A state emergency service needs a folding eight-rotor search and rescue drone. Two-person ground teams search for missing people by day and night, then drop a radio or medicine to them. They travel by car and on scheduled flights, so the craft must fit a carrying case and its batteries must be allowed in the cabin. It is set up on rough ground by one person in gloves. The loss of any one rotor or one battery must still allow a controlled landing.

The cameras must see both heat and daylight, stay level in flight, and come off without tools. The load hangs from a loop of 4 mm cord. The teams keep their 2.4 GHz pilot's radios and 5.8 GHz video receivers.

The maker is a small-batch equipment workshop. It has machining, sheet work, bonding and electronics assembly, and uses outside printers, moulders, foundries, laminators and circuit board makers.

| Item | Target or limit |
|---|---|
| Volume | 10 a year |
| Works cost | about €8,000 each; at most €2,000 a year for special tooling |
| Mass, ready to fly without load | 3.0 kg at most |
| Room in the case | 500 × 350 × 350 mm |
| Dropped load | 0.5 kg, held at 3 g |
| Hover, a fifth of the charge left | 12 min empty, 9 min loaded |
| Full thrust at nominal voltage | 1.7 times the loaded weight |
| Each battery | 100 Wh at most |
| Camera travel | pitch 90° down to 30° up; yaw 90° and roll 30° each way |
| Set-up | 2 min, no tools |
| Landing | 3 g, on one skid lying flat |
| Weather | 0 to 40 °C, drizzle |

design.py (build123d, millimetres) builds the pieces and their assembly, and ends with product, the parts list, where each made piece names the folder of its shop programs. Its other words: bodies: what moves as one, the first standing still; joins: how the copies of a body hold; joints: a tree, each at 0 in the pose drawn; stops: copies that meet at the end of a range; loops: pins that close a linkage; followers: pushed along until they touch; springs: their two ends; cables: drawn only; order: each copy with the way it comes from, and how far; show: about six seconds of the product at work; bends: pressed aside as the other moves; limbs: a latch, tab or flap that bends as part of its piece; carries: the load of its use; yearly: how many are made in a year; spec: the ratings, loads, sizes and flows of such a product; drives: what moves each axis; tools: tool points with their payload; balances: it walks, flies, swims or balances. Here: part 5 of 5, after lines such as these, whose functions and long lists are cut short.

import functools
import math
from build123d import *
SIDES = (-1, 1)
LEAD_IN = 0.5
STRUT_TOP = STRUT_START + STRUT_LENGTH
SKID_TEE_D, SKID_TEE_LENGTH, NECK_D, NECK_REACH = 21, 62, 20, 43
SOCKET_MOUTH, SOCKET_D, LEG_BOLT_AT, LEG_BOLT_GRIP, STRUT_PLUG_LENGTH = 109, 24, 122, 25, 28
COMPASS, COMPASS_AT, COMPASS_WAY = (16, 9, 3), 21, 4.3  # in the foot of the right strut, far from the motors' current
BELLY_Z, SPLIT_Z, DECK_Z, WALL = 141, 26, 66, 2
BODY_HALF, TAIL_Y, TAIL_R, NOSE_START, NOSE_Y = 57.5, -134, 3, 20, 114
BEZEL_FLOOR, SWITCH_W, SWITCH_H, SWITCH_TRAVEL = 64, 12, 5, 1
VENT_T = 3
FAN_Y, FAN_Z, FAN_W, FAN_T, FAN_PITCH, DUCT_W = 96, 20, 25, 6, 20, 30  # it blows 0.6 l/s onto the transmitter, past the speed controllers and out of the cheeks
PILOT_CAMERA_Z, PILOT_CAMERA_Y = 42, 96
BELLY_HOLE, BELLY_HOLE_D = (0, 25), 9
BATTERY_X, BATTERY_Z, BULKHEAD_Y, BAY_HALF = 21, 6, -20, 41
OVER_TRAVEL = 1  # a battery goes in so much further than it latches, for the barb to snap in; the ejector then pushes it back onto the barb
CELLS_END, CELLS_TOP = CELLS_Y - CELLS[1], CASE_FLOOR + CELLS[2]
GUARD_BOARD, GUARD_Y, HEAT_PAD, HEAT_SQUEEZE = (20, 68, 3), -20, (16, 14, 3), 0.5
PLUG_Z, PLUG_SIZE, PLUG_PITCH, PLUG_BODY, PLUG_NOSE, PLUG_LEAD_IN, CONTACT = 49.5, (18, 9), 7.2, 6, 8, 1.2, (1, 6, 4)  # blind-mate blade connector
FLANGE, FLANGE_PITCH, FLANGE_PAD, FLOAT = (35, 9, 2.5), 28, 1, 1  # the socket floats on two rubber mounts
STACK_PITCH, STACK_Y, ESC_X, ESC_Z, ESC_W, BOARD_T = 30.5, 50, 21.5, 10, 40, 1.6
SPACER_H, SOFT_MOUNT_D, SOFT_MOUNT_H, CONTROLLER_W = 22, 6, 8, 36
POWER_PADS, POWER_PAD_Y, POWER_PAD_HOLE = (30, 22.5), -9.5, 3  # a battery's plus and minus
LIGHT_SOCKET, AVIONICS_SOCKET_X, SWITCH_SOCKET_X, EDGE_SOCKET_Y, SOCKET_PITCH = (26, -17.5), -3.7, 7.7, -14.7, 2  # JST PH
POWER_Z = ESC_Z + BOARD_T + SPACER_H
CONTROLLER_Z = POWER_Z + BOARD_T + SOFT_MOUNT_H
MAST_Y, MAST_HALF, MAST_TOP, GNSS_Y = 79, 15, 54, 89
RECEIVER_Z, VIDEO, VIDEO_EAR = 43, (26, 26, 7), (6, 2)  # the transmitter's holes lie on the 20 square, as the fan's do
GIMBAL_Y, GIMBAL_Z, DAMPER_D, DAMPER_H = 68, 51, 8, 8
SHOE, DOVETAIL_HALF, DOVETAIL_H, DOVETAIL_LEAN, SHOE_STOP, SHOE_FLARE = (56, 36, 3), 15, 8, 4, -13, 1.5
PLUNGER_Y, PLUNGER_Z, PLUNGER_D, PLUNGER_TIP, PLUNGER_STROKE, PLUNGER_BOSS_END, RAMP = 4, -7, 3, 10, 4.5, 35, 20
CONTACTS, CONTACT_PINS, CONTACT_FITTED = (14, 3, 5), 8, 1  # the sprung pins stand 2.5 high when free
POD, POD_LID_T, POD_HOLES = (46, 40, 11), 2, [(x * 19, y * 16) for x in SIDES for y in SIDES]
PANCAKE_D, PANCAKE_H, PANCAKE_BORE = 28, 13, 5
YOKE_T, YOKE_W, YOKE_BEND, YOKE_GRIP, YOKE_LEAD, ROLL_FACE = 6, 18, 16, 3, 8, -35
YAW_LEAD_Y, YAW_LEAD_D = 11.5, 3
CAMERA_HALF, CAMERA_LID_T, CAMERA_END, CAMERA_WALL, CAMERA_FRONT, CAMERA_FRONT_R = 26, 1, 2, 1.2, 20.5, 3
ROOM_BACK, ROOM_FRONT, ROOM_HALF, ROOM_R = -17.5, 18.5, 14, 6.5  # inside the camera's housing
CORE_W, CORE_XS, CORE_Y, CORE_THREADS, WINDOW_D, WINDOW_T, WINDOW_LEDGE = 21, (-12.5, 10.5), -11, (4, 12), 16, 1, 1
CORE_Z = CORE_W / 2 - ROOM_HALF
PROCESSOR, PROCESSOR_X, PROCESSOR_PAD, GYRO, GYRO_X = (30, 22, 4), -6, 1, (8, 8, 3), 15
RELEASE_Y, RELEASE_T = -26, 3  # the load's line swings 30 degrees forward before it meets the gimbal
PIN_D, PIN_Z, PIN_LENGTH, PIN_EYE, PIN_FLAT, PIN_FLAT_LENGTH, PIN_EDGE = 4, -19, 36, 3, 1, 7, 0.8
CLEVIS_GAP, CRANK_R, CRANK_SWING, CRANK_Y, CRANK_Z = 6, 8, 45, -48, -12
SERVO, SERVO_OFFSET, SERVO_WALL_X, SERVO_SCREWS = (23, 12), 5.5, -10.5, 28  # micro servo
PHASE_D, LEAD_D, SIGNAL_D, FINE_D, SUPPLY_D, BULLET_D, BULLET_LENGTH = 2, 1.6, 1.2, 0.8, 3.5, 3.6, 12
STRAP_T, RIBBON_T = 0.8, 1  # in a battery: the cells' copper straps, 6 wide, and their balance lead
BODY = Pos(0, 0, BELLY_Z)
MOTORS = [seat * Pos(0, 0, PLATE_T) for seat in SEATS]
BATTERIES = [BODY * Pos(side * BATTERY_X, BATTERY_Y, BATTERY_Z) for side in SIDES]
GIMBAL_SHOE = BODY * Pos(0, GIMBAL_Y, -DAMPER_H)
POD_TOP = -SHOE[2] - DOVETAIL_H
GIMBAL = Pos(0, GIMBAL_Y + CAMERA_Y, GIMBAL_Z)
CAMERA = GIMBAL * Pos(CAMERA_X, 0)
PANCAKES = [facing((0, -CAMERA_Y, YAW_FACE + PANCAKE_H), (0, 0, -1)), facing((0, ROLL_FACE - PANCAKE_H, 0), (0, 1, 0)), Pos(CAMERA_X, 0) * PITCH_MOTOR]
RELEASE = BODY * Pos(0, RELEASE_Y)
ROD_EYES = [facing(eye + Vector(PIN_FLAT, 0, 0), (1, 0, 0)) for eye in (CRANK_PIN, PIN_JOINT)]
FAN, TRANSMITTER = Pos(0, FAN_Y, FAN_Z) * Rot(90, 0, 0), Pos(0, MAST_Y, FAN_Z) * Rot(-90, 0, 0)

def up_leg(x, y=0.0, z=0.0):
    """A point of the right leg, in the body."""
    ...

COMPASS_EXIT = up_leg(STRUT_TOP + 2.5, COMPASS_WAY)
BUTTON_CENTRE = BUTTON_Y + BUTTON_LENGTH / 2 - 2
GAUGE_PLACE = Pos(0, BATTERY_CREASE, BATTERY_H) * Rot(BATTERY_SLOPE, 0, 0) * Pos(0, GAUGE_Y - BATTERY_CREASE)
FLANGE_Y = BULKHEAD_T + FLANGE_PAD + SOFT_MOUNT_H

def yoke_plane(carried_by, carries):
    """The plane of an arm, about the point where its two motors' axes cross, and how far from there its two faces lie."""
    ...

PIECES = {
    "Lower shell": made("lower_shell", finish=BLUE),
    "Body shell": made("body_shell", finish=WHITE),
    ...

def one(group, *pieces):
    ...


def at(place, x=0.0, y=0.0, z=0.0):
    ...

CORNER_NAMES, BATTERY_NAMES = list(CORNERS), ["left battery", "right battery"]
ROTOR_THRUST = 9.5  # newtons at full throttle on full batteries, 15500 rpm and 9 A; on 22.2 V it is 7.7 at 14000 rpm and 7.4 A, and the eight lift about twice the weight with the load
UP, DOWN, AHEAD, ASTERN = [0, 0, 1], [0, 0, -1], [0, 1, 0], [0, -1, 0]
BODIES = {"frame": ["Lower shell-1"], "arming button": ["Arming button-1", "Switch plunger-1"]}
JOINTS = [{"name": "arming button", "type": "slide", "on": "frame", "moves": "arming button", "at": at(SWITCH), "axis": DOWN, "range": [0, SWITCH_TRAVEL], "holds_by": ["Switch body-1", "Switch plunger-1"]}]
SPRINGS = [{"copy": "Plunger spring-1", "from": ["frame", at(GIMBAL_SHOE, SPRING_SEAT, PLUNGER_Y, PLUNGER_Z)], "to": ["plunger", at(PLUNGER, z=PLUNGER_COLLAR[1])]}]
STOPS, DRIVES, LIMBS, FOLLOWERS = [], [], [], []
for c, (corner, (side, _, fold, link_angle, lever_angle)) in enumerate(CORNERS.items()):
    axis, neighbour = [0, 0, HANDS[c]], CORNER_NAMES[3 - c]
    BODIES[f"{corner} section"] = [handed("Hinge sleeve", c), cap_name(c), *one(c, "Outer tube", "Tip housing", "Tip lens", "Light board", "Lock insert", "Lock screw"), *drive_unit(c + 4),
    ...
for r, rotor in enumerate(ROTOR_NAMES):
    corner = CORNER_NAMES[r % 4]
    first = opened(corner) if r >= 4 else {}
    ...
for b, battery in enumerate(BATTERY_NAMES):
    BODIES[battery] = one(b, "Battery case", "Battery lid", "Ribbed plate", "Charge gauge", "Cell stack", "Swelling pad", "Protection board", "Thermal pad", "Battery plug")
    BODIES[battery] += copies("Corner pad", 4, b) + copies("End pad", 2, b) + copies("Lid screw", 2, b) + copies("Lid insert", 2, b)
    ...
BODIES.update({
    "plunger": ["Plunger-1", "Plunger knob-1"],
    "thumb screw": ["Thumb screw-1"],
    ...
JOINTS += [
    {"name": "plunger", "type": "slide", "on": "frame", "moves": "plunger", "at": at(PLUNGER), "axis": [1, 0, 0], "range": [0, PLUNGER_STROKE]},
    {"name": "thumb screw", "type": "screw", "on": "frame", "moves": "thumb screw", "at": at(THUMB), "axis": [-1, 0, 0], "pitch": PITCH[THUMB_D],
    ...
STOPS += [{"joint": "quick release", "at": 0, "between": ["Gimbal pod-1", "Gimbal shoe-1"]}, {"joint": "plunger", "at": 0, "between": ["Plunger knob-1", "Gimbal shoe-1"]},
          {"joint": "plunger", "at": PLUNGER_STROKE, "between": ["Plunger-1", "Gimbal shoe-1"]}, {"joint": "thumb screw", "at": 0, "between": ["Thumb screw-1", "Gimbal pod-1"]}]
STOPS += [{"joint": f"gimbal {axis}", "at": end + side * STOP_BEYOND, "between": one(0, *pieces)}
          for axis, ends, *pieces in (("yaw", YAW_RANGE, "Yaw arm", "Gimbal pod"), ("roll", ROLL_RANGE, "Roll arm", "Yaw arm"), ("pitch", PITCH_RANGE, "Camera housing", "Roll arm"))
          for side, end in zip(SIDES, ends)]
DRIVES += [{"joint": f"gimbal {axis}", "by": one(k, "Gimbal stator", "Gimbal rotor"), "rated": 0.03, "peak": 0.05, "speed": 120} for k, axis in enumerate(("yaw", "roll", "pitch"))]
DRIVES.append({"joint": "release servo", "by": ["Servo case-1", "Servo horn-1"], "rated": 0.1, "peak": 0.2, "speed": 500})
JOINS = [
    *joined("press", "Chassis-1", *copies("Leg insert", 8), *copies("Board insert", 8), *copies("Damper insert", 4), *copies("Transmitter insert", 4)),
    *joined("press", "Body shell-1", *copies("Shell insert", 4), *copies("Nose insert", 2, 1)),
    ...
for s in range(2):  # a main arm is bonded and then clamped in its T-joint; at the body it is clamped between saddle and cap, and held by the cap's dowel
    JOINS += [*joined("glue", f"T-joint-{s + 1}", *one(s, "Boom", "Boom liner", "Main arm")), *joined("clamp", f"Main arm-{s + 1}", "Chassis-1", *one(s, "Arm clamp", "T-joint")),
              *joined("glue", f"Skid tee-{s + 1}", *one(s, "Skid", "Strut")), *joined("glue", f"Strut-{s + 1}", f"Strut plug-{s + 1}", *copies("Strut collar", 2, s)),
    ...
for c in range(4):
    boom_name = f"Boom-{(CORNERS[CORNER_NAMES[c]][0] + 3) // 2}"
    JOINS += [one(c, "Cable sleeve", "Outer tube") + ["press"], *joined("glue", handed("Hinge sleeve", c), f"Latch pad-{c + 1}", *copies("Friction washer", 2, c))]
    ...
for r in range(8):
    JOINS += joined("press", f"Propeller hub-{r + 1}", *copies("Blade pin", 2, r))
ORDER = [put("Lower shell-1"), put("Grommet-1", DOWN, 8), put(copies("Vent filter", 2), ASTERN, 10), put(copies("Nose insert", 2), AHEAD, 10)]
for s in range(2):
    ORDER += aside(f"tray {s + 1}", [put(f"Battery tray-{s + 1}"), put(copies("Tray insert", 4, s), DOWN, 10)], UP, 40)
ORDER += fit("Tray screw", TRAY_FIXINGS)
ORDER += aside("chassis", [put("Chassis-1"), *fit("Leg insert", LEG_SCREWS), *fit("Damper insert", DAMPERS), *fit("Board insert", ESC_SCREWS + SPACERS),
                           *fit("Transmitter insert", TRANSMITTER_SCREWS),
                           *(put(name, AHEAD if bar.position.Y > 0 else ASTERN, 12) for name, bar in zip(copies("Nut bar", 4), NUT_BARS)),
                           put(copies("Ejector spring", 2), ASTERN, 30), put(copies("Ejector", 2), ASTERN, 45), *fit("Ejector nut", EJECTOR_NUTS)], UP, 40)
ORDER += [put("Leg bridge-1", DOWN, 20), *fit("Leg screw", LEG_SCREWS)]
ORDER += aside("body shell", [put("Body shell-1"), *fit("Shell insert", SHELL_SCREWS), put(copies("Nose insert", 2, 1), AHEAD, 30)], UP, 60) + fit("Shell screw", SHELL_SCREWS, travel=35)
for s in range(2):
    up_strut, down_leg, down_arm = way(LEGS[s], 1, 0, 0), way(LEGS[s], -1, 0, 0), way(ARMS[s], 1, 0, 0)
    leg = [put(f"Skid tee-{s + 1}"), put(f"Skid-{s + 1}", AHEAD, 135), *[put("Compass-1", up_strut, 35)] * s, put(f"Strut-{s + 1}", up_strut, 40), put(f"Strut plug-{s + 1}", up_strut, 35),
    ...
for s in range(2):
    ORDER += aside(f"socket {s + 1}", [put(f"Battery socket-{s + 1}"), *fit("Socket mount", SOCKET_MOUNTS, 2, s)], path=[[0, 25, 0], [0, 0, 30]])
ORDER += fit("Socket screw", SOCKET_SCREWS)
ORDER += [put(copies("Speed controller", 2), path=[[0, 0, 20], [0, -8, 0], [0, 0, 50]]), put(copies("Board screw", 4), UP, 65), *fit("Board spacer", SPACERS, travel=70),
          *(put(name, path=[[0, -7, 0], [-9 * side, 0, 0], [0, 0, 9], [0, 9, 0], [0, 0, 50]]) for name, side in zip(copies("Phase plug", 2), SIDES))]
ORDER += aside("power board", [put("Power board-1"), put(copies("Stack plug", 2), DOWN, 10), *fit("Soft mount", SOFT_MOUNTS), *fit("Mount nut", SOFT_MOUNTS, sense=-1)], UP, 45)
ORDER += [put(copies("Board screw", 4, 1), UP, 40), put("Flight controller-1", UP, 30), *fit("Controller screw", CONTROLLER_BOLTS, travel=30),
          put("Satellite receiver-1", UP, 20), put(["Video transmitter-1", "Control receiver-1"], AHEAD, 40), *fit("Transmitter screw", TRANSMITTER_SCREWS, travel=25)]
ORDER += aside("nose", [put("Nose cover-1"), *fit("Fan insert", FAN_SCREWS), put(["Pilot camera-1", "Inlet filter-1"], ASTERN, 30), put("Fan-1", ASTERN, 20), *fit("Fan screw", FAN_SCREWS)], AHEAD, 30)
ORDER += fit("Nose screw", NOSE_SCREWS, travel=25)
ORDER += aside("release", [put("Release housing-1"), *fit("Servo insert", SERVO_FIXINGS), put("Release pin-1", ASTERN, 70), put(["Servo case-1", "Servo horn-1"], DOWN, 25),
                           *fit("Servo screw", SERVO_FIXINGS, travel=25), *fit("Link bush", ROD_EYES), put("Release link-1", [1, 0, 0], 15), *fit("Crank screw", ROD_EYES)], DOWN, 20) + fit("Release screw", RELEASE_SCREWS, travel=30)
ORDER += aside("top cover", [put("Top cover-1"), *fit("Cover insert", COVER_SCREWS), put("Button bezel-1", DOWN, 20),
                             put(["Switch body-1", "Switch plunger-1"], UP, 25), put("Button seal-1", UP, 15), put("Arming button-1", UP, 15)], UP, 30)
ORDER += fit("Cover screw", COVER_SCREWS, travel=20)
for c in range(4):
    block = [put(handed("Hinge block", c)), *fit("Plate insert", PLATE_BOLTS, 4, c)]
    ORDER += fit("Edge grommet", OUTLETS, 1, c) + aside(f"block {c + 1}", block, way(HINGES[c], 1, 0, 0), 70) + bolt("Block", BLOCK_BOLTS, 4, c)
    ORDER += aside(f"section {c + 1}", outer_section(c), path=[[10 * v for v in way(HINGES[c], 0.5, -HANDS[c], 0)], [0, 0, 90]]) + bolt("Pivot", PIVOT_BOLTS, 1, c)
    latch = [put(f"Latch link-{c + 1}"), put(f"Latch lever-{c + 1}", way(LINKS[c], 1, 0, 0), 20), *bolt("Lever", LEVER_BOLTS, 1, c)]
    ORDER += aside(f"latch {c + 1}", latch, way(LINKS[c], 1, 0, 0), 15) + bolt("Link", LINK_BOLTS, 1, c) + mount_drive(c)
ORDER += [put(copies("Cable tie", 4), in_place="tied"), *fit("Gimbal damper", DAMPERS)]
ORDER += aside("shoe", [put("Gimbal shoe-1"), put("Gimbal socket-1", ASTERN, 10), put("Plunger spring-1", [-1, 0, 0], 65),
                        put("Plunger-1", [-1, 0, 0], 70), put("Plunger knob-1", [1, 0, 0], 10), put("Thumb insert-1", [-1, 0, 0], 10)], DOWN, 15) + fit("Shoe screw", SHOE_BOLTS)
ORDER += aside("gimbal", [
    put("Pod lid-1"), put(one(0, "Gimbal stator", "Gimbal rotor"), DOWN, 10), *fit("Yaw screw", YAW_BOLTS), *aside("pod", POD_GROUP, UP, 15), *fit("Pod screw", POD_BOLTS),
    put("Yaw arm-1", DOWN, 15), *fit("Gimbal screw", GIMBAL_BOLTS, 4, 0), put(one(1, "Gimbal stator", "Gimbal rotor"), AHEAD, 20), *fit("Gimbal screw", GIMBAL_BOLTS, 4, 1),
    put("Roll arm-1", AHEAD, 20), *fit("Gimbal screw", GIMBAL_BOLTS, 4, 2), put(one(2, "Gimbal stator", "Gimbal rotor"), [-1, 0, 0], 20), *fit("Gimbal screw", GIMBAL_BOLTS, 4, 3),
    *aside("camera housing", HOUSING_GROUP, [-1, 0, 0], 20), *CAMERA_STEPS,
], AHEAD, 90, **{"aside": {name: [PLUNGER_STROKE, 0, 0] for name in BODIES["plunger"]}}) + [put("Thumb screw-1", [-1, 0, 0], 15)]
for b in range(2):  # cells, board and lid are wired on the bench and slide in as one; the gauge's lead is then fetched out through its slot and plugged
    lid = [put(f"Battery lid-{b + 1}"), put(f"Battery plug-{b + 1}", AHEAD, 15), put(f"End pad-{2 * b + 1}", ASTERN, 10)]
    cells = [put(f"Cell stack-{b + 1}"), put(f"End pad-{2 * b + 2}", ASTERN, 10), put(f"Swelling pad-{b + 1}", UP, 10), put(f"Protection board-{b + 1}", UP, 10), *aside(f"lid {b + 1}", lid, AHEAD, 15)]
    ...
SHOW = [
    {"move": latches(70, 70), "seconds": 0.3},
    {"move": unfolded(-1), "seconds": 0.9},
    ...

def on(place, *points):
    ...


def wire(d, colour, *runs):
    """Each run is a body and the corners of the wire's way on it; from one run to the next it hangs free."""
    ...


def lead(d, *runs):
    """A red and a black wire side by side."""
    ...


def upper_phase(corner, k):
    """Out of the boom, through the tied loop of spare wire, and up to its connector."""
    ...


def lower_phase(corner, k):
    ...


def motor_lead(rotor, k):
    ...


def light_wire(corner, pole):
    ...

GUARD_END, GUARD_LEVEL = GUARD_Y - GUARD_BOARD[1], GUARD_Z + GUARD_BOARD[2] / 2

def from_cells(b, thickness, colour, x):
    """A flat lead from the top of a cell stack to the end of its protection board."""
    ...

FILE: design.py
def supply_wires(b, pole):
    """From the cells to the protection board and the plug; from the socket to the power board, with slack to lift it off the speed controllers."""
    side, colour, pin = SIDES[b], "red" if pole < 0 else "black", pole * PLUG_PITCH / 2
    pad, pad_y, arch = side * POWER_PADS[pole > 0], STACK_Y + POWER_PAD_Y, BATTERY_Z + PLUG_Z + (9 if pole < 0 else 2)
    socket_back = OVER_TRAVEL + FLANGE_Y + FLANGE[2]
    return [from_cells(b, STRAP_T, colour, 2 * pin)] + [wire(SUPPLY_D, colour, run) for run in (
        (BATTERY_NAMES[b], on(BATTERIES[b], (pin, GUARD_Y, GUARD_LEVEL), (pin, -PLUG_BODY, GUARD_LEVEL))),
        ("frame", on(BATTERIES[b], (pin, socket_back, PLUG_Z), (pin, socket_back + 5, PLUG_Z)) + on(BODY, (pad, pad_y - 18, arch), (pad, pad_y, arch), (pad, pad_y, POWER_Z + BOARD_T))))]


def along_yoke(k, across, passes):
    """From a hollow shaft along an arm, to the next motor's stator or on through its shaft."""
    plane, height, reach = yoke_plane(*PANCAKES[k:k + 2])
    top, outside = height - YOKE_LEAD, reach + YOKE_T + 3
    rest = [(outside, top), (outside, 0), (reach + 1, 0)] if passes else [(reach - 9, top), (reach - 2.2, top - 7), (reach - 2.2, PANCAKE_D / 2)]
    return ("yaw arm", "roll arm")[k], on(GIMBAL * Location(plane), *((x, y, across) for x, y in [(0, height + 1), (0, top), *rest]))


def from_pod(across):
    return "gimbal pod", on(GIMBAL_SHOE, (-across, 5, POD_TOP - 5), (-across, 0, POD_TOP - 5), (-across, 0, POD_TOP - POD[2] - POD_LID_T))


LEAD_X, LEAD_Y, PROCESSOR_Z = CAMERA_HALF - CAMERA_END - 1.5, (ROOM_BACK + CORE_Y) / 2, ROOM_HALF - PROCESSOR_PAD - PROCESSOR[2] / 2


def to_camera(across, *points):
    """From the pod through all three hollow shafts, and past the daylight camera."""
    inside = on(CAMERA, (CAMERA_HALF, 0, 0), (LEAD_X, 0, 0), *points)
    return lead(FINE_D, from_pod(across), along_yoke(0, across, True), along_yoke(1, across, True), ("camera", inside))


def through_belly(x, y, z):
    """Down through a quarter of the grommet."""
    return [(BELLY_HOLE[0] + 1.4 * x, BELLY_HOLE[1] + 1.4 * y, height) for height in (ESC_Z, z)]

# Rails
#   22.2 V (25.2 full), 72 A at full throttle and 90 A if all rotors speed up at once: two 6S batteries of 3 Ah, 45 A each at most, each behind its own 80 A protection board
#   and blade connector; 14 AWG. On the power board each passes an ideal diode, so that neither charges the other and an empty bay's blades are dead.
#   If one drops out, its wire from the power board to the flight controller goes dead, and the total is capped at 45 A; the other bears the 27 A of a loaded hover until it is flat.
#   With a fifth in reserve the two hover for 13.5 minutes, or for 10.5 with the load. Switched off, only the diodes' and the switch's drivers draw on them, 0.2 mA.
#   22.2 V switched: the power board's main switch, which starts softly, to a 470 uF capacitor, a surge clamp and an XT60 for each speed controller, 45 A at most,
#   and to all the rails below.
#   5 V, 1 A: a step-down converter behind its own fuse, for the flight controller and, through it, receivers, compass and pilot camera alone.
#   5 V, 2 A: a second converter behind its own fuse, with a resettable fuse each for the left lights, the right lights, and the servo with the fan.
#   22.2 V behind a 1 A fuse for the video transmitter, and behind a 2 A fuse for the gimbal; these and the servo's 5 V pass through the flight controller's sockets.
#   5 V, 0.5 A: the video processor's own converter, for the two cameras.
# Motors
#   Eight rotors, 9 A each at full throttle and 11.3 A at their peak torque, where the controller limits them: one channel of the left or right 4 x 20 A speed controller,
#   its phase plug, and three 20 AWG wires through arm and boom to bullet connectors; those of the lower rotors cross the fold. They need no encoder and no brake,
#   and slow down by their propellers alone: the speed controllers must freewheel, since the diodes pass nothing back.
#   Gimbal motors and their encoders, 0.3 A each: the gimbal controller, by leads through the hollow shafts.
#   Release servo, 0.6 A: a servo output of the flight controller, by a lead through the belly.
#   Fan, 0.12 A: the servo's 5 V at a socket of the flight controller; it runs whenever the craft is on.
# Sensors and stop
#   Satellite receiver, compass, control receiver, pilot camera: each a socket of the flight controller; the speed controllers report current and voltage by their leads.
# Gimbal gyro: the gimbal controller, by its own lead. Thermal and daylight cameras: the video processor
#   to the transmitter's first input; the pilot camera's goes through the flight controller to the second.
#   Arming button: its latching contact enables the power board's main switch; the rotors then wait for the pilot's radio. Pressed again, or with its lead broken,
#   it switches the whole craft off, whatever the flight controller does.
SOCKET_Z, SOCKET_X, REAR_ROW, FRONT_ROW = CONTROLLER_Z + BOARD_T + 1.5, CONTROLLER_W / 2, STACK_Y - CONTROLLER_W / 2, STACK_Y + CONTROLLER_W / 2
CONTACT_Y, CONTACT_Z, SERVO_END = GIMBAL_Y + SHOE_STOP - CONTACTS[2], PLUNGER_Z - DAMPER_H, RELEASE_Y + CRANK_Y - SERVO_OFFSET + SERVO[0] / 2


def edge_socket(x):
    """Out of a level socket on the power board's rear edge, and up."""
    return (x, STACK_Y + EDGE_SOCKET_Y, POWER_Z + BOARD_T + 0.5), (x, REAR_ROW - 2, POWER_Z + BOARD_T + 2), (x, REAR_ROW - 9, POWER_Z + BOARD_T + 2)


def down_behind(x):
    """From the flight controller's rear row, down behind the power board."""
    return (x, REAR_ROW, SOCKET_Z), (x, 20.5, SOCKET_Z), (x, 20.5, POWER_Z - 2)


SIGNAL_LEADS = {
    **{f"{name} speed controller": [(side * x, STACK_Y, z) for x, z in ((SOCKET_X, SOCKET_Z), (43.5, SOCKET_Z), (43.5, 24), (40, 18), (40, ESC_Z + BOARD_T))] for side, name in zip(SIDES, ("left", "right"))},
    "pack report": ((SOCKET_X, STACK_Y + 7, SOCKET_Z), (27, STACK_Y + 7, SOCKET_Z), (27, STACK_Y + 7, POWER_Z + BOARD_T)),  # a wire for each battery, live while it is
    "satellite receiver": ((0, FRONT_ROW, SOCKET_Z), (0, FRONT_ROW + 5, SOCKET_Z), (0, FRONT_ROW + 5, MAST_TOP + 3.5), (0, GNSS_Y - 10, MAST_TOP + 3.5)),
    "control receiver": ((5, FRONT_ROW, SOCKET_Z), (5, 74, SOCKET_Z), (19, 74, SOCKET_Z), (19, MAST_Y + 2.5, RECEIVER_Z), (10, MAST_Y + 2.5, RECEIVER_Z)),
    "pilot camera": ((-5, FRONT_ROW, SOCKET_Z), (-5, 74, SOCKET_Z), (-19, 74, SOCKET_Z), (-19, 89, PILOT_CAMERA_Z), (0, 89, PILOT_CAMERA_Z), (0, PILOT_CAMERA_Y, PILOT_CAMERA_Z)),
    "video transmitter": ((-8.5, FRONT_ROW, SOCKET_Z), (-8.5, 72.5, SOCKET_Z), (-22, 72.5, 41), (-22, MAST_Y + 2.5, FAN_Z + 5), (-VIDEO[0] / 2, MAST_Y + 2.5, FAN_Z + 5)),
    "fan": ((8.5, FRONT_ROW, SOCKET_Z), (8.5, 72.5, SOCKET_Z), (22, 72.5, 41), (22, FAN_Y - FAN_T / 2, FAN_Z + 5), (FAN_W / 2, FAN_Y - FAN_T / 2, FAN_Z + 5)),
    "arming button": (*edge_socket(SWITCH_SOCKET_X), (1.5, REAR_ROW - 9, 50), (0, -4, 50), (0, -4, 60), (0, BUTTON_CENTRE + 2, 60), (0, BUTTON_CENTRE + 2, BEZEL_FLOOR + WALL)),  # with a loop to lift the cover by
    "servo": (*down_behind(3.5), *through_belly(-1, -1, -21), (-22, 10, -21), (-22, RELEASE_Y, -21), (-22, SERVO_END + 10, CRANK_Z), (-22, SERVO_END, CRANK_Z)),
    "gimbal": (*down_behind(6), *through_belly(1, 1, CONTACT_Z), (1.4, CONTACT_Y, CONTACT_Z)),
    "gimbal's picture": ((VIDEO[0] / 2, MAST_Y + 2.5, 22), (22, MAST_Y + 2.5, 22), (22, 72, 22), (-1.4, 72, 22), (-1.4, BELLY_HOLE[1] + 1.4, 22), *through_belly(-1, 1, CONTACT_Z), (-1.4, CONTACT_Y, CONTACT_Z)),
}
CABLES = [cable for points in SIGNAL_LEADS.values() for cable in lead(SIGNAL_D, ("frame", on(BODY, *points)))]
CABLES += lead(FINE_D, ("frame", on(BODY, *down_behind(8.5), *through_belly(1, -1, -5), (COMPASS_EXIT.X, BELLY_HOLE[1] - 1.4, COMPASS_EXIT.Z), COMPASS_EXIT,
                                    up_leg(STRUT_TOP - 2 * STRUT_PLUG_LENGTH, COMPASS_WAY), up_leg(NECK_REACH), up_leg(COMPASS_AT + COMPASS[0] / 2))))
for k, colour in enumerate(("red", "black", "cream", "black", "yellow", "blue")):  # its own 5 V and ground; the servo's 5 V, ground, and 22.2 V for transmitter and gimbal
    x = AVIONICS_SOCKET_X + (k - 2.5) * SOCKET_PITCH
    CABLES.append(wire(SIGNAL_D, colour, ("frame", on(BODY, *edge_socket(x), (x, REAR_ROW - 9, SOCKET_Z), (x, REAR_ROW, SOCKET_Z)))))
for c in range(4):
    CABLES += [phase(c, k) for phase in (upper_phase, lower_phase) for k in range(3)] + [motor_lead(r, k) for r in (c, c + 4) for k in range(3)] + [light_wire(c, pole) for pole in SIDES]
for b, battery in enumerate(BATTERY_NAMES):
    gauge, low, flank = (GAUGE_PLACE * Pos(3.2, 0, -3.5)).position, CELLS_TOP + 2.5, GUARD_BOARD[0] / 2
    CABLES += [cable for pole in SIDES for cable in supply_wires(b, pole)] + [from_cells(b, RIBBON_T, "cream", 0)]  # the last is the balance lead, with the thermistor's
    CABLES += lead(FINE_D, (battery, on(BATTERIES[b], gauge, (gauge.X, gauge.Y, low), (flank + 4, gauge.Y, low), (flank + 4, GUARD_END + 12, GUARD_LEVEL), (flank, GUARD_END + 12, GUARD_LEVEL))))
CABLES += [
    *lead(FINE_D, ("gimbal pod", on(GIMBAL_SHOE, (0, SHOE_STOP + CONTACTS[2], PLUNGER_Z), (0, -2.5, PLUNGER_Z), (0, -2.5, POD_TOP - 3.7), (0, 5, POD_TOP - 3.7)))),
    *lead(FINE_D, ("gimbal pod", on(GIMBAL_SHOE, (0, YAW_LEAD_Y, POD_TOP - WALL - 4), (0, YAW_LEAD_Y, POD_TOP - POD[2] - POD_LID_T)))),
    *lead(FINE_D, from_pod(0.5), along_yoke(0, 0.5, False)),
    *lead(FINE_D, from_pod(-0.5), along_yoke(0, -0.5, True), along_yoke(1, -0.5, False)),
    *to_camera(1.5, (LEAD_X, ROOM_BACK + GYRO[2] / 2, 0), (GYRO_X + GYRO[0] / 2, ROOM_BACK + GYRO[2] / 2, 0)),
    *to_camera(-1.5, (LEAD_X, 0, PROCESSOR_Z), (PROCESSOR_X + PROCESSOR[0] / 2, 0, PROCESSOR_Z)),
    *(cable for x in (CORE_XS[0], CORE_XS[1] / 2)
      for cable in lead(FINE_D, ("camera", on(CAMERA, (x, CORE_Y, CORE_Z), (x, LEAD_Y, CORE_Z), (x, LEAD_Y, PROCESSOR_Z), (x, -PROCESSOR[1] / 2, PROCESSOR_Z))))),
]

product = {
    "name": "Folding eight-rotor search and rescue drone",
    "yearly": 10,
    "pieces": PIECES,
    "bodies": BODIES,
    "joins": JOINS,
    "joints": JOINTS,
    "stops": STOPS,
    "limbs": LIMBS,
    "bends": [one(c, "Latch pad", "Latch lever") for c in range(4)] + [["Button seal-1", "Arming button-1"]],
    "loops": [{"between": ["release link", "release pin"], "at": at(RELEASE * ROD_EYES[1]), "axis": [1, 0, 0]}],
    "springs": SPRINGS,
    "followers": FOLLOWERS,
    "drives": DRIVES,
    "tools": [{"on": "Release pin-1", "at": at(RELEASE, z=PIN_Z), "payload_kg": 0.5}],
    "balances": True,
    "carries": [{"on": ["Release pin-1"], "newtons": 15}],  # the load at 3 g
    "cables": CABLES,
    "order": ORDER,
    "show": SHOW,
    "spec": {"grams": 2600, "volts": 22.2,
             "loads": [{"on": f"Motor plate-{r + 1}", "newtons": ROTOR_THRUST, "way": UP, "at": at(MOTORS[r])} for r in (0, 4)],
             "flows": [{"of": "air", "in": at(BODY * FAN, y=FAN_W / 3, z=-LEAD_IN), "out": at(BODY, BAY_HALF + 6, TAIL_Y + VENT_T + 2, 18), "bore": 8}]},
}
